**Product**
A tracked, remote-controlled firefighting robot with a water cannon.

**Who needs it, and why**
Fire brigades facing fuel depots, warehouses and tunnels, where people cannot stand close enough to aim a large jet or see what is burning.

**Water**
- 80 L/s with no more than 12 bar at the robot; safe at 14 bar.
- Aim 90° to each side and from -15° to 90° up; sweep 180° within 30 s; straight jet to fog.
- Fed by two 80 mm hoses with KY80 claw couplings. The robot must be able to leave them behind on command.
- Keeps its own top and tracks wet.

**Driving**
- At least 1.2 m/s on the level.
- A 20° ramp with full load; a 150 mm kerb head-on.
- Drags 40 m of each charged hose on level ground.
- Ground clearance of at least 110 mm.
- Can be towed out with 4.6 kN on one point.

**Size and load**
- Within 2.2 m long, 1.35 m wide and 1.5 m high, flexible aerials aside, with the cannon at any angle.
- At most 800 kg; carries 100 kg of kit on top.

**Seeing**
- Pictures and gas readings from at least 1.35 m above the ground, plus a driving view and a view along the jet.

**Power**
- 48 V, to suit the brigades' chargers; 5 hours of level driving and spraying on a charge.

**Environment**
- Radiant heat, falling water, hose jets, mud, rubble.

**Volume and shop**
- 120 a year.
- We are a general equipment maker with machining, fabrication, coating and assembly, and regular suppliers of castings, forgings, mouldings, extrusions, rubber, printed parts, heat treatment and electronics.

# The design

**Recoil sets the load cases**

1. **Jet.** The nozzle's exit is a ring between an 88 mm sleeve and a 70 mm baffle: 2,234 mm². At 80 L/s the water leaves at 36 m/s and pushes back with 2.9 kN. At 14 bar I expect 92 L/s and 3.8 kN. The structure is sized for 4.5 kN, to allow for a surge.

2. **Tipping.** The jet's axis is 935 mm above the ground. A surge on a level jet over the side asks for 4.2 kN m, and can tip the robot before the nozzle has risen. Tracks close to the hull, with lugs that bear on the ground out to 569 mm from the middle, would let 720 kg resist with only 7.1 kN × 0.569 m = 4.0 kN m. So the tracks stand 70 mm further out; their longer mounts, thicker hull sides and 18 kg of low ballast bring the robot to 780 kg: 7.65 kN × 0.639 m = 4.9 kN m, against 3.1 at 80 L/s and -15°.
   - A level jet at 14 bar asks for 3.5 kN m. Outriggers giving a margin of 1.5 would have to reach 0.69 m to each side, or 1.38 m in all, against 1.35 m allowed. So the controller reads header pressure and tilt, and limits the lowest angle: 0° up to 11 bar and 15° at 14. This costs part of the aiming range. A surge at -15° asks for 4.8 over the side, which is too close. Straight ahead it asks for 4.5 kN × (0.903 + 0.197) m = 4.9 against 4.5, and tips the robot back. So the jet stays level or higher until the surge is capped and a tipping test allows less.
   - A jet straight ahead tips the robot back over its rear wheels, 635 mm behind the middle. I reckon the centre of mass about 50 mm behind the middle, so the weight resists with 7.65 kN × 0.585 m = 4.5 kN m, against 2.7 for a level jet at 80 L/s and 4.2 in a surge. That last margin is thin, so the ballast lies well forward, beside the front battery. A slope with the nose up takes more of it, so the controller raises the jet there too.

**Where the heavy things go**

3. **Layout.** The batteries lie on the floor in front and the track motors at the rear. The DN100 water pipe runs forward from the tail to a monitor 125 mm ahead of the middle. Hoses enter at the tail. Mast and spray pipe stand behind the monitor, outside its 180° sweep. At -15°, straight ahead, the jet's axis still passes 130 mm over the hood's crest.

4. **Hull.** A bent 4 mm S235 tub is welded between 8 mm S355 sides. With the whole weight on one track, its five mounts bend a side with 7.65 kN × 0.172 m = 1.3 kN m, and 6 mm sides would see 1.8 times the stress. A space frame would need separate panels to keep water out. Two bulkheads, braced by stringers, carry the monitor's plate. The recoil's moment there is 4.5 kN × 0.287 m = 1.29 kN m. Over screw rows 202 mm apart that is 1.6 kN for each M6 screw with the jet straight ahead, and 2.0 kN on the worst one with the jet about 37° to the side. A folded channel takes the tow eyes' pull to the sides, at about 35 MPa.

**Getting torque out to the track**

5. **Drive.** Each side has a 3 kW motor with a brake and a 28:1 planetary reducer: 9.55 N m × 28 × 0.94 = 250 N m, and 600 N m peak. The sprocket has 13 teeth of 60 mm pitch, so 107 rpm gives 1.39 m/s. At its 124 mm working radius, both sides pull 4.0 kN rated and 9.7 kN peak.
   - Full load on 20°, at 880 kg with a rolling coefficient of 0.1, needs 3.8 kN.
   - Charged hoses weigh about 5.6 kg/m each. Dragging 80 m at a friction of 0.6 needs 2.6 kN, plus 0.9 kN for rolling.

6. **Shaft.** Putting the sprocket on the reducer would hang the track's pull about 180 mm from its face. A 45 mm shaft of 42CrMo4 in two 30209 taper bearings takes it instead. At peak torque the 40 mm stub sees 48 MPa in shear, before its keyway. The reducer's key sees about 360 MPa, so both keys are heat-treated.

7. **Running gear.** Fixed axles would let one wheel on rubble lift a whole side. Five trailing arms a side each carry twin wheels on a coil spring. An 8.5 mm wire with 11 coils gives 118 N/mm, or 38 N/mm at the wheel, and 43 mm of upward travel as drawn, of which 37 are left at 880 kg. A polyurethane buffer takes the rest. The front idler's tread starts 212 mm up, so a 150 mm kerb meets the sloping run below it.

**Water in, and hoses off**

8. **Hose lock.** At 14 bar each plug is pushed out with 1.4 MPa × 6,362 mm² = 8.9 kN. Two claws would carry 4.5 kN each; sixteen balls of 15.9 mm carry about 680 N each. Plug and lock ring are hardened 420 stainless. One actuator frees both sets of balls in 15 mm, then pushes the plugs for 45 mm. It may run only below 1 bar.

9. **Header.** Square tube gives flat faces for all ports. Its 12 mm walls bend: about 100 MPa at 14 bar. The round 3 mm pipe sees 27 MPa.

**Aiming without a brake**

10. **Slew and elevation.** Spur gears would need a brake to hold the jet. Self-locking worms of 62:1 and 48:1, each with a 5 N m gear motor and 42% efficiency, give 130 and 100 N m.
    - The nozzle's line passes 14 mm from the slew axis: 4.5 kN × 0.0142 m = 64 N m, before friction.
    - It crosses the elevation axis, so that drive lifts only weight: 15 kg at 0.3 m would be 44 N m.
    - The slew hub is also a bronze bush, and shares the recoil's moment with two thin ball bearings.

11. **Bore.** The monitor's 72 mm waterway keeps the swivels small but runs at 20 m/s. The elevation swivel is 82 mm wide, because the water turns there.

**Eyes above the spray**

12. **Mast.** A fixed post with its lens at 1,350 would meet the brief. I choose a 300 mm lift: the lens rises to 1,425, above the fully raised nozzle, and the head sinks to 1,170. At full lift its top stands at 1,470; 400 mm of lift would take it to 1,570, which breaks the height limit. Acetal pads guide it. At full lift their centres are 215 mm apart, where 400 mm of lift would leave only 115.

13. **Cooling.** A valve feeds a head with a 0.7 mm ring slot that throws water 35° downward over hood and tracks. Eight steeper jets wet the deck.

**Power and cables**

14. Two 51.2 V, 100 Ah batteries hold 10.2 kWh. Level driving at 880 kg takes about 1.5 kW, plus 0.3 kW for the rest: 5.7 hours. A fuse, an isolator on the stern and a contactor lead to the motor drivers. Coiled cords bridge slew, elevation and mast. The monitor's two cables and the spray valve's lead enter by one deck gland.

**Making, at 120 a year**

- Hull, frames and body: laser-cut and bent sheet, welded and powder coated. Hood and decks are pressed, for their raised facets. Pivot holes are reamed after welding, because heat moves them. The ballast is sawn from flat bar and welded in.
- Monitor body and outlet: sand-cast A356 round cores, since no cutter reaches their curved waterways; then bored.
- Wheels, swivels, nozzle and hose locks: turned. Worm blocks and spider: milled.
- Foot covers, head and mast boot: nylon powder. The first two have undercuts. The elevation cover has a straight pull and is moulded.
- Bought: tracks, motors, reducers, bearings, worm wheels, actuators, valves, batteries, cameras, radios, console.

**Assembly and service**

1. Weld and coat the hull; fit bearing cartridges, motors and sprocket hubs.
2. Build each frame with arms and inner wheels, clamping the springs, which stay pressed at full droop. Bolt it on.
3. Slide on the track with its sprocket inside, add the outer wheels, then tension.
4. Lower in batteries and electronics; fit pipework and mast column.
5. Fit body, inlets, decks and trays.
6. Fit the mast tube, spray head and monitor, foot first; then belly cover and skirts.

Fuses and control box lie under deck hatches, the drives come out through the belly, and the batteries lift out under the front deck, the foremost one after it is drawn back into the other's place.

**Check against the brief**

- 80 L/s at 12 bar: to be tested; I estimate 10.5 bar.
- 14 bar: to be tested. A proof test at 21 bar brings the header's 12 mm walls to about 150 MPa; 10 mm would see about 220, near the yield of 304. The ports are not in this sum and still have to be worked out.
- Aim: partly missed. At 80 L/s the lowest angle is 0°, and at 14 bar 15°. This stays open: going lower needs a relief valve that caps the surge, which isn't in the model yet, and then a tipping test. Otherwise the buyer must say whether the narrower range will do; I have no answer yet.
- Sweep: met, 23 s at rated speed, where 30 are allowed. Turning under a surge, and tipping in one, sideways and backward: to be tested.
- Jet to fog, hose release, self-wetting: to be tested.
- Hose couplings: met, two KY80.
- Heat, falling water, hose jets, mud and rubble: to be tested.
- Speed: met, 1.39 m/s against 1.2.
- Ramp and hose drag: hose drag met on force, 3.5 kN against 4.0. The ramp's 3.8 kN is too near 4.0 while the rolling coefficient is a guess: the motors' heat on a long ramp, and grip, to be tested.
- Kerb: to be tested, and with it the track mounts, also with the whole weight on one track.
- Clearance: met, 128 mm under the skirts and 139 under the belly with the springs as drawn, which is at 650 kg. At 880 kg they give about 6 more, which leaves 122, where 110 are needed. On the bump stops it drops to about 85 for a moment, so the skirts may touch rubble.
- Towing: beam met in bending, about 35 MPa against the 235 of S235; the whole path to be tested. With the power off, the brakes hold the tracks with 2 × 16 N m × 28 / 0.124 m = 7.2 kN, so 4.6 kN can't turn them. The motors need a brake release that works without power, which the model lacks.
- Size: length and width met, 1.93 m with the tensioners fully out and 1.34, against 2.2 and 1.35. Height met, 1.36 with the nozzle up and 1.47 with the mast at full lift, under the limit of 1.5.
- Mass: to be weighed. My count of the parts, with ballast, comes to 780 kg, which leaves 20 for cables, paint and sealant.
- 100 kg on deck: to be tested.
- Camera and gas height: met, 1,425 and about 1,400 mm at full lift, with 1,350 asked for.
- Driving view and view along the jet: met, by a camera in the nose and one that tilts with the nozzle.
- 5 hours at 48 V: to be tested; I estimate 5.7.
- Brigades' chargers: not shown. Their end voltage and current have to be compared with what the lithium iron phosphate batteries and the 25 A charging fuse accept.
- Cost: not costed.

To the buyer: the robot must not be released before the header's ports are worked out and the tipping and proof tests are passed, because a robot that tips or bursts can hurt its crew.

design.py (build123d, millimetres) builds the pieces and their assembly, and ends with product, the parts list, where each made piece names the folder of its shop programs. Its other words: bodies: what moves as one, the first standing still; joins: how the copies of a body hold; joints: a tree, each at 0 in the pose drawn; stops: copies that meet at the end of a range; couples: gears, screws, belts and cables; rolls: how it runs on the floor; springs: their two ends; cables: drawn only; order: each copy with the way it comes from, and how far; show: about six seconds of the product at work; along: threaded on before the wire is fixed; carries: the load of its use; yearly: how many are made in a year; spec: the ratings, loads, sizes and flows of such a product; drives: what moves each axis; tools: tool points with their payload. Part 1 of 7:

FILE: design.py
"""Tracked firefighting robot with an electric water monitor. The nose points to -y; +x is the robot's left side."""

import math
from functools import cache

from build123d import *


SIDES = (1, -1)
UP, DOWN, REAR, FRONT, LEFT, RIGHT = (0, 0, 1), (0, 0, -1), (0, 1, 0), (0, -1, 0), (1, 0, 0), (-1, 0, 0)
PITCH = {3: 0.5, 4: 0.7, 5: 0.8, 6: 1, 8: 1.25, 10: 1.5, 12: 1.75, 16: 2}  # ISO 261 coarse threads
CLEAR = {3: 3.4, 4: 4.5, 5: 5.5, 6: 6.6, 8: 9, 10: 11, 12: 13.5, 16: 17.5}  # ISO 273 clearance holes
CORE = {3: 2.5, 4: 3.3, 5: 4.2, 6: 5, 8: 6.8, 10: 8.5, 12: 10.2, 16: 14}  # tap drills
PRESS, TIGHT, SEAT, RUN = 0.04, 0.03, 0.01, 0.06  # on the diameter: press fit, tight and light bearing seats, running clearance
EDGE_BREAK = 0.3  # on cut edges that a hand meets
HUB_FIT = 0.02  # a ball bearing's outer ring in its wheel, N7

# Hull
HULL_HALF, HULL_SIDE, HULL_PLATE, TUB_T, TUB_BEND = 408, 8, 6, 4, 12
HULL_IN = HULL_HALF - HULL_SIDE
BOW, STERN, KEEL, HULL_TOP = -801, 788, 150, 488
FLOOR = KEEL + TUB_T
TUB = [(BOW, 566), (BOW, 245), (-700, KEEL), (750, KEEL), (835, 235), (835, 400), (STERN, 448), (STERN, 590)]
BULKHEAD_Y, BULKHEAD_FLANGE, BULKHEAD_TOP, BULKHEAD_HALF = (-256, 12), 48, 648, 275
BEAM_SCREW_X, BEAM_SCREW_IN = (-200, -120, 120, 200), 33
STRINGER_X, STRINGER_TOP, STRINGER_WINDOW = 132, 610, 160
BELLY_Y, BELLY_OPENING, BELLY_SPANS, HATCH_RIM, GASKET_T = 622, (720, 176), (5, 2), 28, 2
SPONGE_T, COVER_SPACER = 5, (10, 6.4, 3.5)  # the service covers' screws draw down on spacers, which leave the sponge seal squeezed by 30%
DRAINS, DRAIN_D, CLINCH_D = ((0, -472), (0, -120), (0, 450)), 20, 8.7
SHELF_Y, SHELF_WIDE, SHELF_TOP, SHELF_LIP = 495, 190, 440, 50
RAIL_X, RAIL_W, RAIL_H, RAIL_Y = 240, 40, 15, (-680, 390)
RAIL_TOP = FLOOR + RAIL_H
BALLAST, BALLAST_AT = (120, 240, 40), (330, -565)
TOW_X, TOW_Z = 355, 400
TOW_BEAM, TOW_STUD = (100, 45), 36

# Running gear; wheel places are (y, z)
TRACK_X, TRACK_W, TRACK_T, TREAD_H, TRACK_PITCH, CORD_DEPTH = 580, 150, 16, 14, 60, 10
HORN_IN, HORN_TIP, HORN_ROOT, HORN_H = 15, 19, 29, 22  # the guide horns taper, so that they lead in between the twin wheels
WHEEL_R, WHEEL_W, WHEEL_GAP, TYRE_T = 70, 42, 31, 8
WHEEL_Z = TRACK_T + TREAD_H + WHEEL_R
WHEEL_Y = (-515, -188, 97, 382, 635)
IDLER, IDLER_R = (-760, 330), 88
ROLLERS, ROLLER_R = ((-648, 142), (-344, 424), (287, 424)), 42
SPROCKET, SPROCKET_R, SPROCKET_TEETH, SPROCKET_T, TOOTH_H = (728, 295), 114, 13, 15, 12
TOOTH_ROOT_R = 2  # the hardened teeth are rounded at the root
HUB_LIP, HUB_FACE = 3, 30  # bearing shoulder and cap face, from a wheel's back
WHEEL_BEARING, ROLLER_BEARING = (20, 47, 20.6), (15, 35, 15.9)  # double-row ball bearings 3204 and 3202
ROAD_WHEEL_HOLES, IDLER_HOLES = (92, 12, 13), (128, 14, 20)  # circle, count, diameter
WHEEL_NUT, ROLLER_NUT, JOURNAL_SHORT, AXLE_RELIEF = (16, 19), (12, 15), 2, 3  # thread, and how far it stands out of the bearing; its relief lies mostly inside
WHEEL_WASHER, ROLLER_WASHER = (30, 17, 3), (24, 13, 2.5)  # ISO 7089, 300 HV: they bear on the whole face of the inner ring
WHEEL_CAP_D, WHEEL_CAP_H, WHEEL_CAP_PCD, ROLLER_CAP_PCD, ROLLER_CAP_T = 72, 16, 58, 54, 5
FRAME_GAP, FRAME_T, FRAME_TOP, FRAME_END, FRAME_LOW = 46, 6, 370, 595, 262
FRAME_OUT = FRAME_GAP / 2 + FRAME_T
ARM_REACH, ARM_DROP, ARM_T, ARM_BOSS, ARM_LIFT, ARM_DROOP = 150, 120, 20, 22, 15, 3
ARM_SEAT_D, ARM_SEAT_W = 35, 19.5  # the bushes' flanges lie on spot faces this far apart, whatever the plate's thickness
ARM_PLAY, PIN_SPARE = 1, 2  # end play of an arm in the welded and coated frame, and its pin's length to spare over both rolled plates
PIN_SHIM = (28, 20, 1.5)  # DIN 988, under the circlip; picked in steps of 0.5, to leave the pin 0.1 to 0.6 of end play
ARM_TAIL, REBOUND_D, REBOUND_AT = (10, 58), 16, 46  # half width and height of the tail that meets the rebound pin
PIVOTS = [(y - ARM_REACH, WHEEL_Z + ARM_DROP) for y in WHEEL_Y]
PIN_D, BUSH_D, AXLE_D, ROLLER_AXLE_D, PILOT_D = 20, 25, 25, 20, 12
SPRING_AT, SPRING_FOOT, SPRING_D, SPRING_WIRE, SPRING_COILS, SEAT_T = 85, -11, 43, 8.5, 11, 4  # 38 N/mm at the wheel; shot peened and preset
STUD_BALL, STUD_NECK, STUD_H, STUD_THREAD, SEAT_SOCKET = 16, 10, 20, (10, 20), 6  # ball stud DIN 71803 C16; how far its centre lies inside the spring's seat
SPRING_SHELF = SPRING_FOOT - SEAT_T + SEAT_SOCKET - STUD_H
SPRING_Z = WHEEL_Z + ARM_DROP + SPRING_FOOT
SPRING_L = FRAME_TOP - FRAME_T - SEAT_T - SPRING_Z
SPRING_FREE = SPRING_L + 9.5
GUIDE_L, PEG_L, BUFFER_L = 107, 12, 10  # the short, firm buffer keeps the rear arm off the sprocket
SPACERS, SPACER_D = ((-505, 325), (-330, 305), (-135, 325), (180, 305), (460, 315)), 60
SPACER_L, SPACER_NECK = TRACK_X - FRAME_OUT - HULL_HALF, 30
TENSION_Y, TENSION_T, TAKE_UP, SLACKEN, TENSION_THREAD, SPANNER_WINDOW = -645, 10, 28, 10, 56, (25, 64)
BLOCK_FRONT, BLOCK_REAR, BLOCK_H = 25, 80, 50
SKIRT_X, SKIRT_T = 662, 5
SKIRT = [(-742, 402, 70), (-785, 315, 70), (-622, 132, 60), (-190, 188, 200), (240, 188, 200), (655, 124, 60), (840, 300, 70), (800, 390, 70)]
SKIRT_POSTS = ((-570, 280), (-275, 280), (-88, 322), (284, 291), (511, 334))
POST_L = SKIRT_X - TRACK_X - FRAME_OUT

# Track drive; lengths run outward from the hull's outer face
DRIVE_BORE, DRIVE_PCD, DRIVE_SCREWS, HOUSING_FLANGE, HOUSING_L = 110, 135, 8, 12, 147
TAPER_BEARING, TAPER_AT = (45, 85, 20.75), (5, 132)  # 30209, back to back
SHAFT_END, SHAFT_COLLAR, SHAFT_TIP, SHAFT_STUB, SEAL_D = -56, 149, 196, 40, 55
HUB_KEY, STUB_KEY = (14, 9, 40, 5.5), (12, 8, 40, 5)  # DIN 6885 A: width, height, length, depth in the shaft
HUB_KEYWAY = TAPER_BEARING[0] / 2 + 3.8
SPROCKET_AT = TRACK_X - HULL_HALF - SPROCKET_T / 2
SPROCKET_PILOT, SPROCKET_PCD, END_PLATE_T = 70, 94, 8
REDUCER_L, MOTOR_L, BRAKE_L, ENCODER_L, MOTOR_SQUARE, MOTOR_HOLES, MOTOR_FLANGE, DRIVE_RATIO = 115, 160, 48, 26, 150, 124, 12, 28

# The taper roller bearings' data sheet
TAPER_ROLLER_BEARING_BORE = 45  # bore
TAPER_ROLLER_BEARING_OD = 85  # outside diameter
TAPER_ROLLER_BEARING_T = 20.75  # width in all, back to back
TAPER_ROLLER_BEARING_B = 19  # width of the inner ring
TAPER_ROLLER_BEARING_CW = 16  # width of the outer ring
TAPER_ROLLER_BEARING_RI = 1.5  # inner ring: corner radius at the back, smallest
TAPER_ROLLER_BEARING_RO = 1.5  # outer ring: corner radius at the back, smallest
TAPER_ROLLER_BEARING_ROLLER = 9.4  # roller diameter, middle
TAPER_ROLLER_BEARING_N = 19  # rollers
TAPER_ROLLER_BEARING_ANGLE = 14.931  # outer raceway from the axis
TAPER_ROLLER_BEARING_LEAN = 13.06  # roller axis from the shaft's axis
TAPER_ROLLER_BEARING_APEX = -129.426  # height where the cones meet
TAPER_ROLLER_BEARING_S = 143.826  # from there to the roller's middle

# Orange body
SKIN_T, SKIN_BEND = 2, 3
SIDE_PLAY, TAIL_PLAY, BODY_SHIM, SIDE_SLOT = 2, 4, (24, 28), (10, 7)  # the welded body is located by its nose alone, and shimmed at the sides
BODY_IN, TAIL_IN = HULL_HALF + SIDE_PLAY, STERN + TAIL_PLAY
BODY_HALF = BODY_IN + SKIN_T
NOSE_Y, TAIL_Y, BODY_LOW, TAIL_TOP = BOW - 2 * SKIN_T, TAIL_IN + SKIN_T, 452, 598
CREST_Y, CREST_Z, BROW_Y, BROW_Z, HOOD_HALF, HOOD_DROP = -560, 688, -790, 604, 335, 25
HOOD_SLOPE = (CREST_Z - BROW_Z) / (CREST_Y - BROW_Y)
GROOVE_X, GROOVE_W, GROOVE_Z, GROOVE_END = (-155, 0, 155), 70, 572, -680
DECK_Z, RIM_Z, DECK_HALF, DECK_SEAM, DECK_END, RIM_W = 660, 628, 350, -60, 668, 30
PAD_Z, PAD_HALF, PAD_Y, PAD_CORNER = 672, 148, (-256, 40), 42
SCOOPS, SCOOP_X = ((-430, -350), (-230, -100), (20, 130), (250, 350)), 300
RECESSES, RECESS_L, RECESS_H = ((110, -445), (160, -338), (190, -260)), 50, 4  # inner end and rear edge
RAIL_Z, TRAY_LOW, TRAY_X, TRAY_Y, TRAY_T = 702, 592, 585, (-556, -405, 385, 590), 3
TRIANGLE_Z, TRIANGLE_H, TRIANGLE_W, TRIANGLE_SIDE, TRIANGLE_Y, TRIANGLE_STEP = 636, 54, 66, 12, -350, 137
RIM_SCREW_X, RIM_SCREW_Y = 396, (-500, -300, -130, 20, 260, 520)
DECK_SCREW_X, DECK_SCREW_OFF, LEDGE_SCREW_X, LEDGE_W = 240, 30, (-130, 130), 50
SIDE_SCREWS = ((-673, 474), (-220, 497), (-10, 497), (360, 497), (750, 470))
DIAMONDS, DIAMOND_STEP, DIAMOND_W, DIAMOND_H = ((-725, 535, 5), (510, 555, 3)), 105, 54, 72
NOSE_SCREWS = [(s * x, z) for s in SIDES for x, z in ((65, 556), (207, 554), (349, 552), (392, 547), (356, 471), (392, 471))]
PANEL_SCREWS = [(s * 223, 474) for s in SIDES]
PANEL_TOP, PANEL_HALF = 545, (172, 262)
LAMP_X, LAMP_Z, LAMP_D, LAMP_BEZEL = 278, 535, 64, 92
NOSE_SENSORS = {"Nose camera": ([(0, 494)], 32, 42), "Range finder": ([(0, 530)], 18, 24), "Sonar": ([(s * 100, 494) for s in SIDES], 18, 26)}  # places, thread, bezel
AERIAL_X, AERIAL_Y, AERIAL_Z, AERIAL_T = 355, 720, 680, 3
COMMAND_WHIP, VIDEO_WHIP = (345, 830), (480, 990)  # height of the loading coil, length
BEACON_X, BEACON_Z, BEACON_HOLES = 350, 572, 68
STERN_NOTCH = (300, 535)  # room for the beacons' nuts
TAIL_SWITCHES = {"Stop button": (250, 545), "Key switch": (-235, 545), "Charging socket": (-362, 492)}  # 22 mm panel holes
ISOLATOR_AT, ISOLATOR_FLANGE, ISOLATOR_BODY, ISOLATOR_HOLES, ISOLATOR_STUDS = (-278, 494), (88, 56, 5), (46, 42), 72, (24, 58)  # the studs' spacing and depth
DECK_GLAND, DECK_GLAND_D = (12, 270), 40
GLAND_CABLES = {"valve": (-9, -4, 4), "barrel": (2, 7, 10), "slew": (5, -6, 10)}  # place in the gland, diameter
HATCH_AT, HATCH_OPENING, HATCH_SPANS = ((-172, 233), (172, 438)), (200, 290), (3, 4)  # over the fuses, and over the control box
SPRAY_PORT, PAD_SEAL_D, PAD_SEAL_BORE, PAD_SEAL_T, SEAM_W = 44, 250, 195, 18, 2
GROMMET_D, GROMMET_BORE, AERIAL_PORT_OFF = 12, 6, 8

# Pipework
MONITOR_Y, MONITOR_Z, PLATE_T = -125, 660, 10
PIPE_D, PIPE_T, PIPE_Z, ELBOW_R = 114.3, 3, 520, 102  # DN100, EN 10253 short elbow
PIPE_JOINT, PIPE_GAP, COUPLING = 560, 4, (137, 95)  # the coupling takes up what welding leaves between riser and stern
COUPLING_SEAL, COUPLING_SLIT, COUPLING_LUG, COUPLING_SCREW = (128, 40), 8, 22, (77, 32)
FLANGE_D, FLANGE_PCD, FLANGE_T = 200, 160, 18  # EN 1092 DN80 PN16
HEADER, HEADER_T, HEADER_CORNER, HEADER_L, HEADER_Y = 150, 12, 16, 360, 700
INLET_X, INLET_THREAD, INLET_SEAL, INLET_D, INLET_BORE, INLET_L, BOSS_D, BOSS_L = 112, 90, 92, 116, 76, 165, 104, 40
PLUG_D, PLUG_IN, BALL_D, BALL_AT, BALLS, YOKE_AT, YOKE_T, YOKE_PCD = 94, 80, 25.4 * 5 / 8, 123, 16, 144, 6, 142
SLEEVE_LAND, LOCK_RING, LOCK_RING_D, LOCK_LAND, BALL_OUT, BALL_ROOM = (32, 54), (110, 129), 158, 120, 4.8, 5.2
UNLOCK, RELEASE, RELEASE_ROD = 15, 60, 108  # of the release's stroke, the first part frees the balls and the rest pushes the plugs out
BALL_HOLE, BALL_LIP, BALL_LIP_AT = 16.2, 15.6, PLUG_D / 2 + 0.6  # the lip keeps the balls in when the plug is out; a loaded ball lies on the hole's wall, 0.1 clear of the lip
BALL_CIRCLE, RACE_R, RACE_ANGLE = INLET_D + 0.1 - BALL_D, 8.6, 35  # the plug's race wraps the balls, and bears on them at this angle to the axis
SLEEVE_SPRING, SLEEVE_SPRING_FREE, SLEEVE_SPRING_HOLE, SHOULDER_SCREW = (9, 0.9, 13), 46, 10, (6, 40, 5, 9.5)  # outside, wire, coils; ISO 7379: shoulder and thread
PLUG_MOUTH, PLUG_COLLAR_D, PLUG_PLAY = (100, 18), 126, 0.15  # the socket's wider mouth lets the pushed-out plug droop without jamming
PLUG_SEAL, PLUG_SEAL_L = 90, 18  # narrower than the socket, so that its O-ring clears the balls' holes
PLUG_COLLAR, PLUG_END, DRAIN_Z, RELEASER_HOLES = INLET_L + 14, INLET_L + 34, 470, (44, 56)
CHECK_LIFT, CHECK_BORE, BRANCH_D, GAUGE_AT, GAUGE_L = 28, 70, 34, (-115, 35), 60
SPRAY_Y, SPRAY_D, SPRAY_T, SPRAY_TOP, VALVE_Z, VALVE_H, VALVE_TURN = 185, 33.7, 3.2, 1092, 1123, 87, 15
SPRAY_CAP_TAP = (6, 13)
SPRAY_LIP, SPRAY_SLOT, SPRAY_FALL, SPRAY_CAP = (18, 66.3), 0.7, 35, (29, 60, 71, 76)  # the cap: radius, rim, seat, top
SPRAY_FEEDS, SPRAY_JETS, SPRAY_JET_D, SPRAY_JET_FALL, SPRAY_RIBS = (17, 6, 5), 8, 2, 55, (20, 42)
SPRAY_JET_L, SPRAY_JET_R, SPRAY_CONE_R = 15, 19.5, 23  # the jets leave a cone under the upper rib, square to them so that the drill starts true
G1, G3, G1_PITCH, G_QUARTER, G_QUARTER_PITCH = 33.25, 87.88, 2.309, 13.16, 1.337  # ISO 228 pipe threads

# Monitor
BASE_TURN, SLEW, ELEVATION, TRUNNION_Z = -18, 14, -4, 935
SLEW_RANGE, ELEVATION_RANGE, OVERRUN = (-90, 90), (-15, 90), 1  # the encoders end the travel; the hard stops stand a degree further on
LOWEST_ELEVATION = {11: 0, 14: 15}  # bar: degrees; the weight then holds at least 1.5 times the recoil's moment, over the side and straight ahead
SLEW_ENDS, ELEVATION_ENDS = ((low - OVERRUN, high + OVERRUN) for low, high in (SLEW_RANGE, ELEVATION_RANGE))
WATERWAY, SWIVEL_BEARING, SWIVEL_SHOULDER = 72, (80, 100, 10), 84  # thin-section four-point bearings
SWIVEL_RING, RING_STRETCH, RING_GROOVE = (75, 3), 0.4, 4  # O-ring, and the width of its groove
TRUNNION_WAY, TRUNNION_BEARING, TRUNNION_SHOULDER, TRUNNION_RING = 82, (90, 106, 8), 94, (85, 3)  # the elevation swivel's wider side, by which the water leaves
GEAR_PLATE_T, SLEW_PLATE_Z, PLATE_PCD, WORM_HEIGHT = 8, 50, 114, 24
BASE_NECK, BASE_COLLAR, BASE_STUD = 100, (128, 14), (50, 16)  # the collar's diameter and height; the studs' length, and how far they stand over the flange
SLEW_WORM_Z = SLEW_PLATE_Z + GEAR_PLATE_T + WORM_HEIGHT
SLEW_BEARING_Z, SOCKET_Z, SOCKET_D, SOCKET_SCREW_Z, SOCKET_BEADS, SPIGOT_TOP = 143, 107, 118, 129, (140, 152), 185
MODULE, WORM_D, WORM_HALF, GEAR_FACE, BACKLASH, SLEW_TEETH, ELEVATION_TEETH = 2, 24, 18, 14, 0.3, 62, 48
THROAT_R, TIP_RISE, SLEW_RIM_BORE, ELEVATION_RIM_BORE, RIM_PRESS = 12.5, 1, 102, 72, 0.06
RIM_KEY, RIM_KEY_Z, WHEEL_BUSH_L, ELEVATION_HUB_L, WHEEL_SCREWS = (8, 7, 20, 4), 3.5, 25, 48, (52, 6, 30)  # DIN 6885 A
SLEW_LUG, SLEW_LUG_BOSS, LUG_HEAD = (54.5, 162), (120, 10), 10  # radius and angle on the hub; diameter and height; an M6 head
STOP_PIN, STOP_PIN_TIP, STOP_PIN_X, STOP_HEAD = (10, 40), 62, 60, 13
STOP_PIN_OVER, STOP_PIN_HOLE = 0.01, 9.98  # a hardened dowel ISO 8734, ground to m6, is pressed into a hole from an undersize reamer
LEAD_ANGLE = math.degrees(math.asin(MODULE / WORM_D))
LEAD = math.pi * MODULE / math.cos(math.radians(LEAD_ANGLE))
SLEW_CENTRES, ELEVATION_CENTRES = ((teeth * LEAD / math.pi + WORM_D) / 2 for teeth in (SLEW_TEETH, ELEVATION_TEETH))
WORM_BEARING, WORM_BLOCK_AT, WORM_BLOCK, WORM_ENDS, WORM_STUB = (12, 28, 8), 34, (34, 44, 20), (-78, 87), 10  # 7001
BLOCK_HOLES, STRAP_T = [(x, 14) for x in (-11.5, 11.5)], 4
BLOCK_DOWELS, DOWEL, DOWEL_SLOT = [(x, 5) for x in (-7.5, 7.5)], (5, 12), 7  # both take the worm's thrust; the first fixes the centres, the second stands in a slot of this length
DOWEL_DEPTH, DOWEL_PLAY = DOWEL[1] - GEAR_PLATE_T + 2, 0.02  # in the block; across the slot
GEARMOTOR_AT, GEARMOTOR_T, GEARMOTOR_HOLES = {"slew": 70, "elevation": 55}, 32, (-28, 15)
WORM_ROOT_GAP, WORM_FLAT, WORM_FLATS = 1.4, 4, ((GEARMOTOR_AT["elevation"], WORM_ENDS[1]), (WORM_ENDS[0] + 18, WORM_ENDS[0]))
WORM_BLOCK_BORES = (13, 22, WORM_BEARING[1])  # H7, so that the block slides off its bearing for shimming
WORM_SHIM = (WORM_BEARING[1] - 0.2, 22, 0.5)  # behind each outer ring; picked from 0.2 to 0.8 in steps of 0.02, to leave the worm 0.01 to 0.03 of end play
DOME_R, BODY_FACES, BODY_BOSS, BODY_WALL, CHAMBER = 88, (-50, 46), 62, 9, (-32, 24)
NECK_WAY = ((-89, 0, WATERWAY, WATERWAY), (-72, -1, 66, 82), (-52, -4, 55, 104))  # the oval way up the body's neck: z, middle and width in x, width in y
MOUTH_L, MOUTH_DEPTH, MOUTH_TURN, SCOOP_R, TRUNNION_TAPER = 54, 30, 30, 26, (10, 21)  # the trunnion's mouth faces the neck at this elevation
TRUNNION_RINGS = (CHAMBER[0] - 4.5, CHAMBER[1] + 6.5)
ELEVATION_WORM_X = BODY_FACES[1] + GEAR_PLATE_T + WORM_HEIGHT
JOINT_D, JOINT_PCD, JOINT_PILOT, JOINT_DEPTH, JOINT_RING = 116, 101, 84, 6, (78, 2.5)  # the outlet's flange for the nozzle
TRUNNION_D, TRUNNION_PCD, TRUNNION_PILOT, OUTLET_RING = 126, 111, 94, (88, 2.5)  # and that for the trunnion
OUTLET_X, OUTLET_WALL, OUTLET_BEND, OUTLET_TURN, OUTLET_CONE, OUTLET_NECK = -59, 5, 55, 155, 40, 5
OUTLET_VANE = (42, 4, 20, 145)  # the turning vane cast into the first bend: radius, thickness, first and last angle
CAMERA_PAD, CAMERA_PAD_Z, CAMERA_PLATE, CAMERA_UP, FORK_W, FORK_T = (-106, -58), 68, (80, 62, 5), 71, 70, 3
BARREL_D, BARREL_PLAY, NOZZLE_BORE, BAFFLE_D, BAFFLE_AT = 88, 0.25, 66, 70, 190
SPIDER_D, SPIDER_T, VANE_T, VANE_ROOT, SLEEVE_LIP = 72, 25, 4, 16, 208
STEM, STEM_D = (SPIDER_T + 2 - JOINT_DEPTH, BAFFLE_AT + 8), 18
RING_AT, RING_T, RING_D, RING_PCD, SLEEVE_D, BUMPER_D, NOZZLE_L, PATTERN = 146, 12, 144, 112, 124, 140, 230, 30
SLEEVE_LEAD_INS, SLEEVE_LEAD_ANGLE = (4, 2), 20  # for the O-ring, at the bore's rear and front mouth, ISO 3601-2
PUSHER_X, PUSHER_END, PUSHER_SCREWS = 81, RING_AT - PATTERN - 2, (32, 62)
SLEW_COVER_Z, SLEW_COVER_HALF, SLEW_COVER_FRONT, SLEW_COVER_NOSE, COVER_T = (34, 119), 99, -140, -42, 3
SLEW_COVER_SCREWS, SLEW_PLUGS, SLEW_CORD, COVER_LAP, LAP_PLAY = {1: (-80, 60), -1: (-25, 55)}, ((48, 63), (48, 93)), (50, 61), 8, 0.3
KEYPAD, KEY_CROSS, KEY_KNOB, KEY_BUTTONS = ((24, 77), (120, 66)), (-18, 68), (18, 69), ((-22, 90), (50, 90))  # (y, z) on the foot's left face
BARREL_SEAM = 78
LAP_END_ROOM = 1  # beyond the tongue, so that both halves seat on the slew plate first
COVER_SKIRT_D, SLEW_SEAL, KNOB_SEAL, KNOB_SEAL_Z = 195, (132, 2), (25, 17, 4), 82
COVER_NECK_D, SLEW_SEAL_BEND, SEAL_PRESS = 126, 0.4, 0.3  # the last is a shaft seal's oversize to DIN 3760
OVERRIDE_SOCKET, OVERRIDE_L, OVERRIDE_HEX, OVERRIDE_BOSS = 12, 37, (13, 12), (31, 8)  # the slew's manual override, on the foot's rear face
ELEVATION_COVER, ELEVATION_COVER_X, COVER_DRAFT = (-78, 92, -95, 88), 138, 1.2  # front, rear, bottom, top; outer face; degrees
ELEVATION_COVER_SCREWS, RIM_GAP = (-45, 0), 1.7  # the cover's rim squeezes the gasket round the plate's edge to this
FEED_D, CORD_D, GLAND_THREAD, GLAND_NUT_T = 10, 6, 8, 4  # the feed has 12 cores of 0.5 mm2, as has the cable to the foot
FEED_GLAND, CORD_GLAND = (16, 19, 22, FEED_D), (12, 15, 18, CORD_D)  # EN 62444: thread, across flats, height, cord
CORD_PORTS = {"feed": ((112, -35, -93.62), (0.021, 0, -1)), "nozzle": ((72, -65.83, 51.9), (0.082, -0.864, 0.497)), "camera": ((112, 90.62, 10), (0.021, 1, 0))}  # on the elevation cover: place, way out
VENT_D, VENT_THREAD, SLEW_VENT, ELEVATION_VENT = 5, 6.5, (-106, 101), ((85, -72.59, -26), (0.177, -0.984, 0))
GREASE_PORT = ((84, -20, 83.9), (0.08, -0.18, 0.98))
KNOB_D, KNOB_Z = 90, 104

# Mast
MAST, COLUMN, COLUMN_T, COLUMN_TOP, MAST_TUBE, MAST_TUBE_T, MAST_STROKE = (-245, SHELF_Y), (160, 140), 4, 1075, (120, 100), 6, 300
BOOT_T, BOOT_H, BOOT_FLANGE, BOOT_PLAY, BOOT_SCREWS = 3, 32, (18, 4), 0.1, (40, 20)
FOOT, FOOT_T, FOOT_HOLES, FOOT_PORT, LIFT_HOLES = (220, 170), 8, (192, 120), (46, 0), (50, 56)
TUBE_LOW, GUIDE_PAD, GUIDE_SCREWS, GUIDE_SINK, GUIDE_SHIM = 530, (60, 30, 15), [(18, 0), (-18, 0)], 6, 0.8
HEAD, HEAD_Z, HEAD_H, HEAD_BEVEL, HEAD_PLATE, HEAD_PLATE_T, HEAD_HOLES = (250, 200), 1078, 90, 20, (200, 150), 6, (180, 90)
GAS_SENSOR, GAS_SENSOR_Y, HEAD_GLAND, HEAD_GLAND_D = (110, 40, 30), 48, (32, 0), 14
LENS_Z, LENS_D, LENS_HOOD, LENS_OUT = 47, 64, 90, 140

# Electrics
BATTERY, BATTERY_Y, BATTERY_HOLES, BATTERY_FOOT, BATTERY_LINKS = (440, 190, 280), (-370, -575), 120, 5, (80, 130)
TRAY_PLATE, TRAY_PLATE_Y, TRAY_PLATE_T, TRAY_HOLES = (640, 340), 215, 6, 300
UNITS = {  # size, screw, sockets, places on the equipment plate
    "Motor driver": ((170, 110, 55), 5, 6, [(172, 85), (-172, 85)]),
    "Contactor": ((60, 55, 70), 5, 3, [(-120, -2)]),
    "Charge diode": ((60, 40, 30), 5, 2, [(-222, -2)]),
    "Main fuse": ((70, 36, 36), 5, 2, [(-125, -57)]),
    "Converter fuse": ((50, 24, 30), 4, 2, [(-227, -45)]),
    "Charge fuse": ((50, 24, 30), 4, 2, [(-227, -72)]),
    "Converter": ((110, 70, 40), 4, 5, [(-145, -122)]),
    "Command radio": ((56, 70, 24), 4, 2, [(165, -90)]),
    "Video radio": ((56, 90, 30), 4, 2, [(272, -25)]),
    "Computer": ((110, 60, 40), 4, 5, [(125, -10)]),
    "Tilt sensor": ((60, 40, 25), 4, 1, [(0, 0)]),
}
UNIT_EAR, UNIT_EAR_T, UNIT_SOCKET = 8, 3, (14, 10)
BATTERY_POLES, BATTERY_POLE_Z = {"plus": -20, "right minus": 20, "left minus": 60}, 135
BOARD, BOARD_HOLES, BOARD_T, BOARD_LIFT, PLUG_PITCH, PLUG_ROW = (150, 100), (140, 90), 1.6, 10, 20, 41
BOARD_LEADS = {-1: {"lamps": 10, "nose": 9, "supply": 7, "stop": 9, "radio": 4, "bus": 10, "tilt": 4},  # each row's plugs, and the diameter of each one's cable or potted loom
               1: {"beacons": 8, "valve": 4, "mast": 5, "release": 3, "slew": 10, "barrel": 10, "pressure": 4}}
BOARD_PLUGS = {name: ((k - 3) * PLUG_PITCH, row * PLUG_ROW) for row, leads in BOARD_LEADS.items() for k, name in enumerate(leads)}
TWIN_AT, TWIN_BODY, TWIN_LEADS, TWIN_SINK = (27, 17), (15.9, 11, 3.5), (11.4, 14.2, 0.3), (17, 17, 20)  # the bridge for slew and elevation
BOX, BOX_X, BOX_T, BOX_BOSS, BOX_LID, BOX_SCREWS = (180, 160, 90), 172, 3, 4, 5, (168, 148)
ENTRY, ENTRY_SLOT, ENTRY_SCREWS, ENTRY_Z = (158, 24, 8), (134, 14), ((73, 0), (-73, 0)), 70

# Console
CONSOLE, CONSOLE_CORNER, CONSOLE_Y, CONSOLE_TURN, CONSOLE_OVER = (275, 430, 86), 40, 218, 6, 170


# Sketches and features that many pieces use

def polar(radius, degrees):
    return radius * math.cos(math.radians(degrees)), radius * math.sin(math.radians(degrees))


def circle_of(diameter, count, start=0):
    return [polar(diameter / 2, start + 360 * k / count) for k in range(count)]


def corners_of(width, length):
    return [(a * width / 2, b * length / 2) for a in SIDES for b in SIDES]


def at(point, axis=UP, x_dir=None):
    """A place whose z points along axis."""
    return Plane(point, x_dir=x_dir or (REAR if abs(axis[0]) > 0.9 else LEFT), z_dir=axis).location


def at_face(point, normal):
    return Plane(at(point, normal))


def outline(plane, points):
    """A sketch through corner points; a third value rounds that corner."""
    corners = [Vector(p[0], p[1]) for p in points]
    if sum(a.cross(b).Z for a, b in zip(corners, corners[1:] + corners[:1])) < 0:
        points, corners = points[::-1], corners[::-1]
    turns = []
    for k, (point, corner) in enumerate(zip(points, corners)):
        back, on = (corners[k - 1] - corner).normalized(), (corners[(k + 1) % len(corners)] - corner).normalized()
        radius, half = point[2] if len(point) > 2 else 0, math.radians(back.get_angle(on)) / 2
        leg = radius / math.tan(half)
        turns.append((corner + back * leg, radius and corner + (back + on).normalized() * (radius / math.sin(half) - radius), corner + on * leg))
    with BuildSketch(plane) as sketch:
        with BuildLine():
            for k, (start, middle, end) in enumerate(turns):
                if (start - turns[k - 1][2]).length > 1e-6:
                    Line(turns[k - 1][2], start)
                if isinstance(middle, Vector):
                    ThreePointArc(start, middle, end)
        make_face()
    return sketch.sketch


def half_section(points, plane=Plane.XZ):
    """The half section of a turned piece through (radius, z) points; a third value chamfers that corner."""
    corners, broken = [Vector(p[0], p[1]) for p in points], []
    for k, (point, corner) in enumerate(zip(points, corners)):
        neighbours = (corners[k - 1], corners[(k + 1) % len(corners)])
        broken += [corner + (n - corner).normalized() * point[2] for n in neighbours] if len(point) > 2 else [corner]
    return outline(plane, [(p.X, p.Y) for p in broken])


def folded(plane, points, thickness, radius):
    """The section of a bent sheet: points lie on one face, the metal lies to their left, and radius is inside the bends."""
    corners = [Vector(*p) for p in points]
    ways = [(b - a).normalized() for a, b in zip(corners, corners[1:])]
    face, back = [], []
    for corner, before, after in zip(corners, ways[:1] + ways, ways + ways[-1:]):
        turn = before.cross(after).Z
        other = corner + Vector(0, 0, 1).cross(before + after) * (thickness / (1 + before.dot(after)))
        radii = (0, 0) if abs(turn) < 1e-9 else (radius + thickness, radius)[::1 if turn > 0 else -1]
        face.append((corner.X, corner.Y, radii[0]))
        back.append((other.X, other.Y, radii[1]))
    return outline(plane, face + back[::-1])


def edge_normals(part):
    """Each edge, with the normals of the faces that meet there."""
    normals = {}
    for face in part.faces():
        for rim in face.edges():
            normals.setdefault(rim, []).append(face.normal_at(rim @ 0.5))
    return normals.items()


def dressed(panel, where=lambda middle: True):
    """A pressed panel with the upper edge of its trimmed rim broken."""
    with BuildPart(mode=Mode.PRIVATE) as part:
        add(panel)
        chamfer([rim for rim, pair in edge_normals(part) if min(abs(n.Z) for n in pair) < 1e-6 and max(n.Z for n in pair) > 0.1 and where(rim @ 0.5)], EDGE_BREAK)
    return part.part


def brushed(sheet, thickness, edge):
    """A sheet with the cut edges of both faces broken by edge; round holes lie under a head or bezel. With no edge it is the sheet as cut."""
    if not edge:
        return sheet
    with BuildPart(mode=Mode.PRIVATE) as part:
        add(sheet)
        chamfer([rim for rim, pair in edge_normals(part) if pair[0].dot(pair[-1]) < 0.5 and not rim.is_closed and abs(rim.length - thickness) > 1e-4], edge)
    return part.part


def ring(outer, inner, start, end, edge=0):
    """The half section of a ring, with chamfered edges if edge is given."""
    return half_section([(d / 2, z, edge) if edge and d else (d / 2, z) for d, z in ((inner, start), (outer, start), (outer, end), (inner, end))])


def drill(plane, points, diameter, depth):
    """Holes into the active part, from plane against its normal."""
    with Locations(*[plane.location * Pos(*p) for p in points]):
        Cylinder(diameter / 2, depth, align=(Align.CENTER, Align.CENTER, Align.MAX), mode=Mode.SUBTRACT)


def tap(plane, points, size, depth):
    """Blind tapped holes, drilled two pitches deeper and ending in the drill's point."""
    core, end = CORE[size] / 2, -depth - 2 * PITCH[size]
    with BuildPart(mode=Mode.PRIVATE) as hole:
        revolve(half_section([(0, 0), (size / 2, 0), (size / 2, -depth), (core, -depth), (core, end), (0, end - core * math.tan(math.radians(31)))]), Axis.Z)
    with Locations(*[plane.location * Pos(*p) for p in points]):
        add(hole.part, mode=Mode.SUBTRACT)


def countersink(plane, points, size, depth):
    """Through holes for ISO 10642 screws."""
    with Locations(*[plane.location * Pos(*p) for p in points]):
        CounterSinkHole(CLEAR[size] / 2, 1.12 * size, depth, 90)


def faceted(low, high, facets, inset=0):
    """A block from corner low to corner high, cut back by planes (point, outward normal) that are moved in by inset."""
    with BuildPart(mode=Mode.PRIVATE) as block:
        with Locations(low):
            Box(*(b - a for a, b in zip(low, high)), align=Align.MIN)
        for point, normal in facets:
            split(bisect_by=Plane(point, z_dir=normal).offset(-inset), keep=Keep.BOTTOM)
    return block.part


def block(low, high, mode=Mode.ADD):
    """A box between two corners, in the active part."""
    with Locations(tuple((a + b) / 2 for a, b in zip(low, high))):
        Box(*(abs(b - a) for a, b in zip(low, high)), mode=mode)


def rod(start, axis, diameter, length, mode=Mode.ADD):
    """A cylinder from start along axis, in the active part."""
    with Locations(Plane(start, z_dir=axis).location):
        Cylinder(diameter / 2, length, align=(Align.CENTER, Align.CENTER, Align.MIN), mode=mode)


def top(z):
    return Plane.XY.offset(z)


def under(z):
    return Plane((0, 0, z), x_dir=LEFT, z_dir=DOWN)


def side(x):
    """Looking at a face toward +x: the sketch's axes are y and z."""
    return Plane.YZ.offset(x)


def front(y):
    """Looking at a face toward -y: the sketch's axes are x and z."""
    return Plane.XZ.offset(-y)


# Standard parts

@cache
def make_screw(standard, size, length):
    head = {"ISO4762": {3: 5.5, 4: 7, 5: 8.5, 6: 10, 8: 13, 10: 16, 12: 18, 16: 24}, "ISO7380": {4: 7.6, 5: 9.5, 6: 10.5, 8: 14}}.get(standard, {}).get(size, 2.24 * size) / 2
    shank = [(0, -length), (size / 2, -length, 0.5)]
    high = {"ISO4762": size, "ISO7380": 0.55 * size, "ISO10642": 0}[standard]
    shape = {"ISO4762": [(size / 2, 0), (head, 0), (head, high, size / 10)],
             "ISO7380": [(size / 2, 0), (head, 0), (head, 0.15 * high), (0.8 * head, 0.65 * high), (0.45 * head, high)],
             "ISO10642": [(size / 2, size / 2 - head), (head, 0)]}[standard]
    with BuildPart() as screw:
        revolve(half_section([*shank, *shape, (0, high)]), Axis.Z)
        with BuildSketch(top(high)):
            RegularPolygon((0.4 if standard == "ISO4762" else 0.31) * size, 6, major_radius=False)
        extrude(amount=-0.4 * size, mode=Mode.SUBTRACT)
    return screw.part


@cache
def make_nut(size, flats, height):
    with BuildPart() as nut:
        with BuildSketch():
            RegularPolygon(flats / 2, 6, major_radius=False)
            Circle(size / 2, mode=Mode.SUBTRACT)
        extrude(amount=height)
    return nut.part


def make_bolt(size, flats, head, length):
    with BuildPart() as bolt:
        with BuildSketch():
            RegularPolygon(flats / 2, 6, major_radius=False)
        extrude(amount=head)
        revolve(half_section([(0, -length), (size / 2, -length, 1), (size / 2, 0), (0, 0)]), Axis.Z)
    return bolt.part


@cache
def make_ring(outer, inner, start, end, edge=0):
    with BuildPart() as part:
        revolve(ring(outer, inner, start, end, edge), Axis.Z)
    return part.part


def make_washer(outside, bore, thickness):
    return make_ring(outside, bore, 0, thickness)


def make_inner_ring(bore, outside, width):
    return make_ring(bore + 0.34 * (outside - bore), bore, 0, width)


def make_outer_ring(bore, outside, width):
    """With its balls and seals, which lie back from the faces."""
    with BuildPart() as part:
        inside, race = (bore + 0.34 * (outside - bore)) / 2 + 0.05, (outside - 0.3 * (outside - bore)) / 2
        revolve(half_section([(inside, 0.4), (race, 0.4), (race, 0), (outside / 2, 0), (outside / 2, width), (race, width), (race, width - 0.4), (inside, width - 0.4)]), Axis.Z)
    return part.part


@cache
def make_o_ring(bore, cord):
    with BuildPart() as part:
        Torus((bore + cord) / 2, cord / 2)
    return part.part


def make_circlip(groove, outside, thickness):
    with BuildPart() as clip:
        revolve(ring(outside, groove, 0, thickness), Axis.Z)
        block((0, -2, 0), (outside, 2, thickness), Mode.SUBTRACT)
    return clip.part


def make_key(width, height, length, depth):
    """Lies along z, with the floor of its keyway at x = 0."""
    with BuildPart() as key:
        with BuildSketch(side(0)):
            SlotOverall(length, width, rotation=90)
        extrude(amount=height)
    return key.part


def make_tapping_screw():
    with BuildPart() as screw:
        revolve(half_section([(0, -16), (2.1, -16, 1.5), (2.1, 0), (4, 0), (4, 3.4, 1.4), (0, 3.4)]), Axis.Z)
    return screw.part


def make_clinch_nut():
    with BuildPart() as nut:
        revolve(half_section([(3, -0.9), (4.35, -0.9), (4.35, 0), (5.5, 0), (5.5, 4), (3, 4)]), Axis.Z)
    return nut.part


def hatch_size(opening):
    return [size + 2 * HATCH_RIM for size in opening]


def hatch_screws(opening, spans):
    """Evenly round the middle of the rim, with so many spans along x and y."""
    (wide, long), (across, along) = (size + HATCH_RIM for size in opening), spans
    return [(wide * (i / across - 0.5), long * (k / along - 0.5)) for i in range(across + 1) for k in range(along + 1) if i in (0, across) or k in (0, along)]


def hatch(opening, screws, thickness, window=False):
    """A service cover; with a window, its seal of closed-cell sponge, which presses with 0.05 MPa and bows the cover less than 0.1 between screws."""
    with BuildPart(mode=Mode.PRIVATE) as cover:
        with BuildSketch():
            RectangleRounded(*hatch_size(opening), HATCH_RIM / 2)
            if window:
                RectangleRounded(*opening, 10, mode=Mode.SUBTRACT)
        extrude(amount=thickness)
        drill(top(thickness), screws, COVER_SPACER[0] if window else CLEAR[6], thickness)
    return cover.part


def make_ball():
    with BuildPart() as ball:
        Sphere(BALL_D / 2)
    return ball.part


# Hull

BELLY_SCREWS = hatch_screws(BELLY_OPENING, BELLY_SPANS)
ISOLATOR_SCREWS = [(s * ISOLATOR_HOLES / 2, 0) for s in SIDES]
STERN_SCREWS = [(x, PIPE_Z + z) for x, z in corners_of(*RELEASER_HOLES)] + [(ISOLATOR_AT[0] + x, ISOLATOR_AT[1]) for x, _ in ISOLATOR_SCREWS]
BEACON_SCREWS = [(s * BEACON_X + k * BEACON_HOLES / 2, BEACON_Z) for s in SIDES for k in SIDES]


def make_hull_tub():
    with BuildPart() as tub:
        extrude(folded(side(-HULL_IN), TUB, TUB_T, TUB_BEND), 2 * HULL_IN)
        drill(front(BOW), NOSE_SCREWS + PANEL_SCREWS, CLINCH_D, TUB_T)
        drill(front(BOW), [(s * TOW_X, TOW_Z) for s in SIDES], CLEAR[16], TUB_T)
        with BuildSketch(front(BOW)):
            with Locations(*[(s * LAMP_X, LAMP_Z + 20) for s in SIDES]):
                RectangleRounded(88, 128, 20)
            with Locations((0, 508)):
                RectangleRounded(250, 76, 10)
        extrude(amount=-TUB_T, mode=Mode.SUBTRACT)
        inside = front(STERN - TUB_T)
        drill(inside, [(s * INLET_X, PIPE_Z) for s in SIDES], INLET_SEAL + 4, TUB_T)
        drill(inside, TAIL_SWITCHES.values(), 44, TUB_T)
        drill(inside, [ISOLATOR_AT], ISOLATOR_BODY[0] + 1, TUB_T)
        drill(inside, STERN_SCREWS, CLINCH_D, TUB_T)
        drill(inside, [(0, PIPE_Z)], 12, TUB_T)
        drill(inside, [(0, DRAIN_Z)], 18, TUB_T)
        for s in SIDES:
            block((s * STERN_NOTCH[0], STERN - TUB_T, STERN_NOTCH[1]), (s * HULL_IN, STERN, TUB[-1][1]), Mode.SUBTRACT)
        with BuildSketch(top(KEEL)):
            with Locations((0, BELLY_Y)):
                RectangleRounded(*BELLY_OPENING, 10)  # the drives come out through it
        extrude(amount=TUB_T, mode=Mode.SUBTRACT)
        drill(top(FLOOR), [(x, BELLY_Y + y) for x, y in BELLY_SCREWS], CLINCH_D, TUB_T)
        drill(top(FLOOR), DRAINS, DRAIN_D, TUB_T)
    return tub.part


def make_drain_plug():
    """A duckbill that snaps in from above."""
    hole = DRAIN_D / 2
    with BuildPart() as plug:
        revolve(half_section([(6, 1.5), (hole + 3, 1.5, 0.5), (hole + 3, 0), (hole, 0), (hole, -TUB_T), (hole + 1, -TUB_T), (4, -TUB_T - 8), (0, -TUB_T - 8), (0, -TUB_T - 6), (6, -TUB_T + 1)]), Axis.Z)
    return plug.part


def make_belly_cover(edge=EDGE_BREAK):
    return brushed(hatch(BELLY_OPENING, BELLY_SCREWS, TUB_T), TUB_T, edge)


def make_belly_gasket():
    return hatch(BELLY_OPENING, BELLY_SCREWS, SPONGE_T, window=True)


def make_hull_side(edge=EDGE_BREAK):
    tabs = [(y + dy, z, 5) for y, low in SIDE_SCREWS[::-1] if low + 12 > HULL_TOP for dy, z in ((30, HULL_TOP), (12, low + 14), (-12, low + 14), (-30, HULL_TOP))]
    with BuildPart() as plate:
        extrude(outline(side(-HULL_SIDE / 2), [(BOW, HULL_TOP), *[(*p, TUB_BEND + TUB_T) for p in TUB[1:-2]], (*TUB[-2], TUB_BEND), (STERN, HULL_TOP), *tabs]), HULL_SIDE)
        face = side(HULL_SIDE / 2)
        drill(face, [SPROCKET], DRIVE_BORE, HULL_SIDE)
        drill(face, [(SPROCKET[0] + y, SPROCKET[1] + z) for y, z in circle_of(DRIVE_PCD, DRIVE_SCREWS, 22.5)], CLEAR[10], HULL_SIDE)
        drill(face, SPACERS, CLEAR[16], HULL_SIDE)
        drill(face, SIDE_SCREWS, 6, HULL_SIDE)
    return brushed(plate.part, HULL_SIDE, edge)

def make_bulkhead():
    with BuildPart() as wall:
        extrude(folded(side(-HULL_IN), [(BULKHEAD_FLANGE, BULKHEAD_TOP), (0, BULKHEAD_TOP), (0, FLOOR)], HULL_PLATE, 8), 2 * HULL_IN)
        half = [(HULL_IN, FLOOR), (HULL_IN, HULL_TOP - 10), (BULKHEAD_HALF, BULKHEAD_TOP - 45), (BULKHEAD_HALF, BULKHEAD_TOP)]
        extrude(outline(front(0), half + [(-x, z) for x, z in half[::-1]]), -BULKHEAD_FLANGE, mode=Mode.INTERSECT)
        with BuildSketch(front(0)):
            with Locations((0, BULKHEAD_TOP)):
                SlotCenterToCenter(2 * (BULKHEAD_TOP - PIPE_Z), PIPE_D + 16, rotation=90)
            with Locations(*[(s * RAIL_X, FLOOR) for s in SIDES]):
                Rectangle(RAIL_W + 4, 2 * RAIL_H + 4)
            with Locations((0, 310)):
                RectangleRounded(240, 190, 40)
            with Locations(*[(s * 255, 320) for s in SIDES]):
                RectangleRounded(170, 200, 40)
            with Locations(*[(s * 190, 520) for s in SIDES]):
                Circle(50)
        extrude(amount=-BULKHEAD_FLANGE, mode=Mode.SUBTRACT)
        drill(top(BULKHEAD_TOP), [(x, BEAM_SCREW_IN) for x in BEAM_SCREW_X], 6, HULL_PLATE)
    return wall.part


def make_stringer():
    """Braces the two bulkheads against the monitor's recoil."""
    start, end, high = BULKHEAD_Y[0] + HULL_PLATE, BULKHEAD_Y[1] - HULL_PLATE, STRINGER_TOP - FLOOR
    middle = (start + end) / 2
    with BuildPart() as web:
        block((-TUB_T / 2, start, 0), (TUB_T / 2, end, high))
        drill(side(TUB_T / 2), [(middle, high * k / 4) for k in (1, 3)], STRINGER_WINDOW, TUB_T)
        drill(side(TUB_T / 2), [(middle, 0)], DRAIN_D, TUB_T)
    return web.part


def make_mast_shelf():
    half = SHELF_WIDE / 2
    with BuildPart() as shelf:
        extrude(folded(side(-HULL_IN), [(half, -SHELF_LIP), (half, 0), (-half, 0), (-half, -SHELF_LIP)], HULL_PLATE, 8), 2 * HULL_IN)
        drill(top(0), [(MAST[0] + x, y) for x, y in corners_of(*FOOT_HOLES)], 6, HULL_PLATE)
        drill(top(0), [(BOX_X + x, y) for x, y in unit_holes(BOX)], 5, HULL_PLATE)
        drill(top(0), [(x, 0) for x in (MAST[0], -40)], 120, HULL_PLATE)
    return shelf.part


def make_floor_rail():
    with BuildPart() as bar:
        block((-RAIL_W / 2, RAIL_Y[0], 0), (RAIL_W / 2, RAIL_Y[1], RAIL_H))
        drill(top(RAIL_H), [(0, y + k * span / 2) for y, span in (*[(y, BATTERY_HOLES) for y in BATTERY_Y], (TRAY_PLATE_Y, TRAY_HOLES)) for k in SIDES], 8, RAIL_H)
    return bar.part


def make_ballast_bar():
    """Lies beside the front battery, and holds the nose down against the jet."""
    wide, long, high = BALLAST
    with BuildPart() as bar:
        block((-wide / 2, -long / 2, 0), (wide / 2, long / 2, high))
    return bar.part


def make_tow_beam():
    """A channel behind the bow; it takes the tow eyes' pull into the hull's sides."""
    half, flange = TOW_BEAM[0] / 2, TOW_BEAM[1]
    with BuildPart() as beam:
        extrude(folded(side(-HULL_IN), [(flange, half), (0, half), (0, -half), (flange, -half)], HULL_PLATE, 8), 2 * HULL_IN)
        drill(front(0), [(s * TOW_X, 0) for s in SIDES], CLEAR[16], HULL_PLATE)
    return beam.part


def make_tow_eye():
    """A swivel ring on its M16 stud, hanging down."""
    with BuildPart() as eye:
        revolve(half_section([(0, -TOW_STUD), (8, -TOW_STUD, 1), (8, 0), (24, 0), (24, 7), (17, 10), (17, 40, 4), (0, 40)]), Axis.Z)
        with BuildLine(top(24)) as path:
            FilletPolyline((-25, 12), (25, 12), (25, -62), (-25, -62), radius=22, close=True)
        with BuildSketch(Plane(path.wire() @ 0, z_dir=path.wire() % 0)):
            Circle(7.5)
        sweep(path=path.wire())
    return eye.part


# Track frames

REBOUND = Vector(ARM_TAIL[0] + REBOUND_D / 2, REBOUND_AT).rotate(Axis.Z, -ARM_DROOP)
REBOUND_PINS = [(y + REBOUND.X, z + REBOUND.Y) for y, z in PIVOTS]


def frame_outline():
    lobes = [(y + dy, z, r) for y, high in ROLLERS[:0:-1] for dy, z, r in ((55, FRAME_TOP, 15), (0, high + 27, 16), (-55, FRAME_TOP, 15))]
    scallops = [(y + dy, z, r) for y, low in PIVOTS[1:] for dy, z, r in ((-75, FRAME_LOW, 25), (0, low - 34, 26), (75, FRAME_LOW, 25))]
    y, z = ROLLERS[0]
    tip, (pivot_y, pivot_z) = IDLER[0] - TAKE_UP - BLOCK_FRONT, PIVOTS[0]
    nose = [(tip, FRAME_TOP, 25), (tip, IDLER[1] - 27, 25), (IDLER[0] + 15, IDLER[1] - 40, 25), (pivot_y - 27, pivot_z - 6, 25), (pivot_y, pivot_z - 30, 25),
            (y - 17, z - 17, 16), (y + 25, z - 17, 14), (y + 35, z + 70, 25), (y + 85, FRAME_LOW, 25)]
    return [(FRAME_END, FRAME_TOP, 8), *lobes, *nose, *scallops, (FRAME_END, FRAME_LOW, 8)]


def frame_plate(posts=()):
    with BuildPart() as plate:
        extrude(outline(side(-FRAME_T / 2), frame_outline()), FRAME_T)
        face = side(FRAME_T / 2)
        drill(face, PIVOTS, PIN_D, FRAME_T)
        drill(face, ROLLERS, ROLLER_AXLE_D, FRAME_T)
        drill(face, SPACERS, SPACER_NECK + 0.3, FRAME_T)
        drill(face, REBOUND_PINS, REBOUND_D + 0.3, FRAME_T)
        if posts:
            drill(face, posts, 12.3, FRAME_T)
        with BuildSketch(face):
            with Locations((IDLER[0] + (SLACKEN - TAKE_UP) / 2, IDLER[1])):
                SlotCenterToCenter(TAKE_UP + SLACKEN, AXLE_D + 0.5)
            if posts:
                with Locations(*[(TENSION_Y + (TENSION_T + s * (TENSION_T + SPANNER_WINDOW[0] + 4)) / 2, IDLER[1]) for s in SIDES]):
                    RectangleRounded(*SPANNER_WINDOW, 6)
        extrude(amount=-FRAME_T, mode=Mode.SUBTRACT)
    return plate.part


def make_frame_inner_plate():
    return frame_plate()


def make_frame_outer_plate():
    return frame_plate(SKIRT_POSTS)


def make_frame_top():
    seats = [y + SPRING_AT for y, _ in PIVOTS]
    with BuildPart() as strip:
        block((-FRAME_GAP / 2, TENSION_Y - 30, 0), (FRAME_GAP / 2, FRAME_END - 3, FRAME_T))
        drill(top(FRAME_T), [(0, y) for y in seats], PILOT_D, FRAME_T)
        with BuildSketch():
            with Locations(*[(0, a + (b - a) * k / 5) for a, b in zip(seats, seats[1:]) for k in range(1, 5)]):
                SlotOverall(36, 22, rotation=60)
        extrude(amount=FRAME_T, mode=Mode.SUBTRACT)
    return strip.part


def make_tension_plate():
    with BuildPart() as plate:
        block((-FRAME_GAP / 2, -45, 0), (FRAME_GAP / 2, FRAME_TOP - FRAME_T - IDLER[1], TENSION_T))
        drill(top(TENSION_T), [(0, 0)], CLEAR[16], TENSION_T)
    return plate.part


def make_tension_block():
    """Its bolt is screwed out by the length to be taken up; the nut then drives both forward until it clamps the bolt's head to the plate."""
    half = FRAME_GAP / 2 - 0.5
    with BuildPart() as slide:
        block((-BLOCK_H / 2, -BLOCK_FRONT, -half), (BLOCK_H / 2, BLOCK_REAR, half))
        drill(top(half), [(0, 0)], AXLE_D, 2 * half)
        tap(Plane((0, BLOCK_REAR, 0), z_dir=REAR), [(0, 0)], 16, TENSION_THREAD)
    return slide.part


def make_frame_spacer():
    """Its neck runs through both plates of the frame."""
    end = SPACER_L + 2 * FRAME_OUT - 1
    with BuildPart() as spacer:
        revolve(half_section([(0, 0), (SPACER_D / 2, 0, 1), (SPACER_D / 2, SPACER_L), (SPACER_NECK / 2, SPACER_L), (SPACER_NECK / 2, end, 1), (0, end)]), Axis.Z)
        tap(under(0), [(0, 0)], 16, 32)
    return spacer.part


def make_rebound_pin():
    """Stops the hanging arm while its spring still presses."""
    return make_ring(REBOUND_D, 0, 1 - FRAME_OUT, FRAME_OUT - 1)


def make_skirt_post():
    with BuildPart() as post:
        revolve(half_section([(0, 1 - FRAME_T), (6, 1 - FRAME_T, 0.5), (6, 0), (10, 0), (10, POST_L, 0.5), (0, POST_L)]), Axis.Z)
        tap(top(POST_L), [(0, 0)], 6, 14)
    return post.part
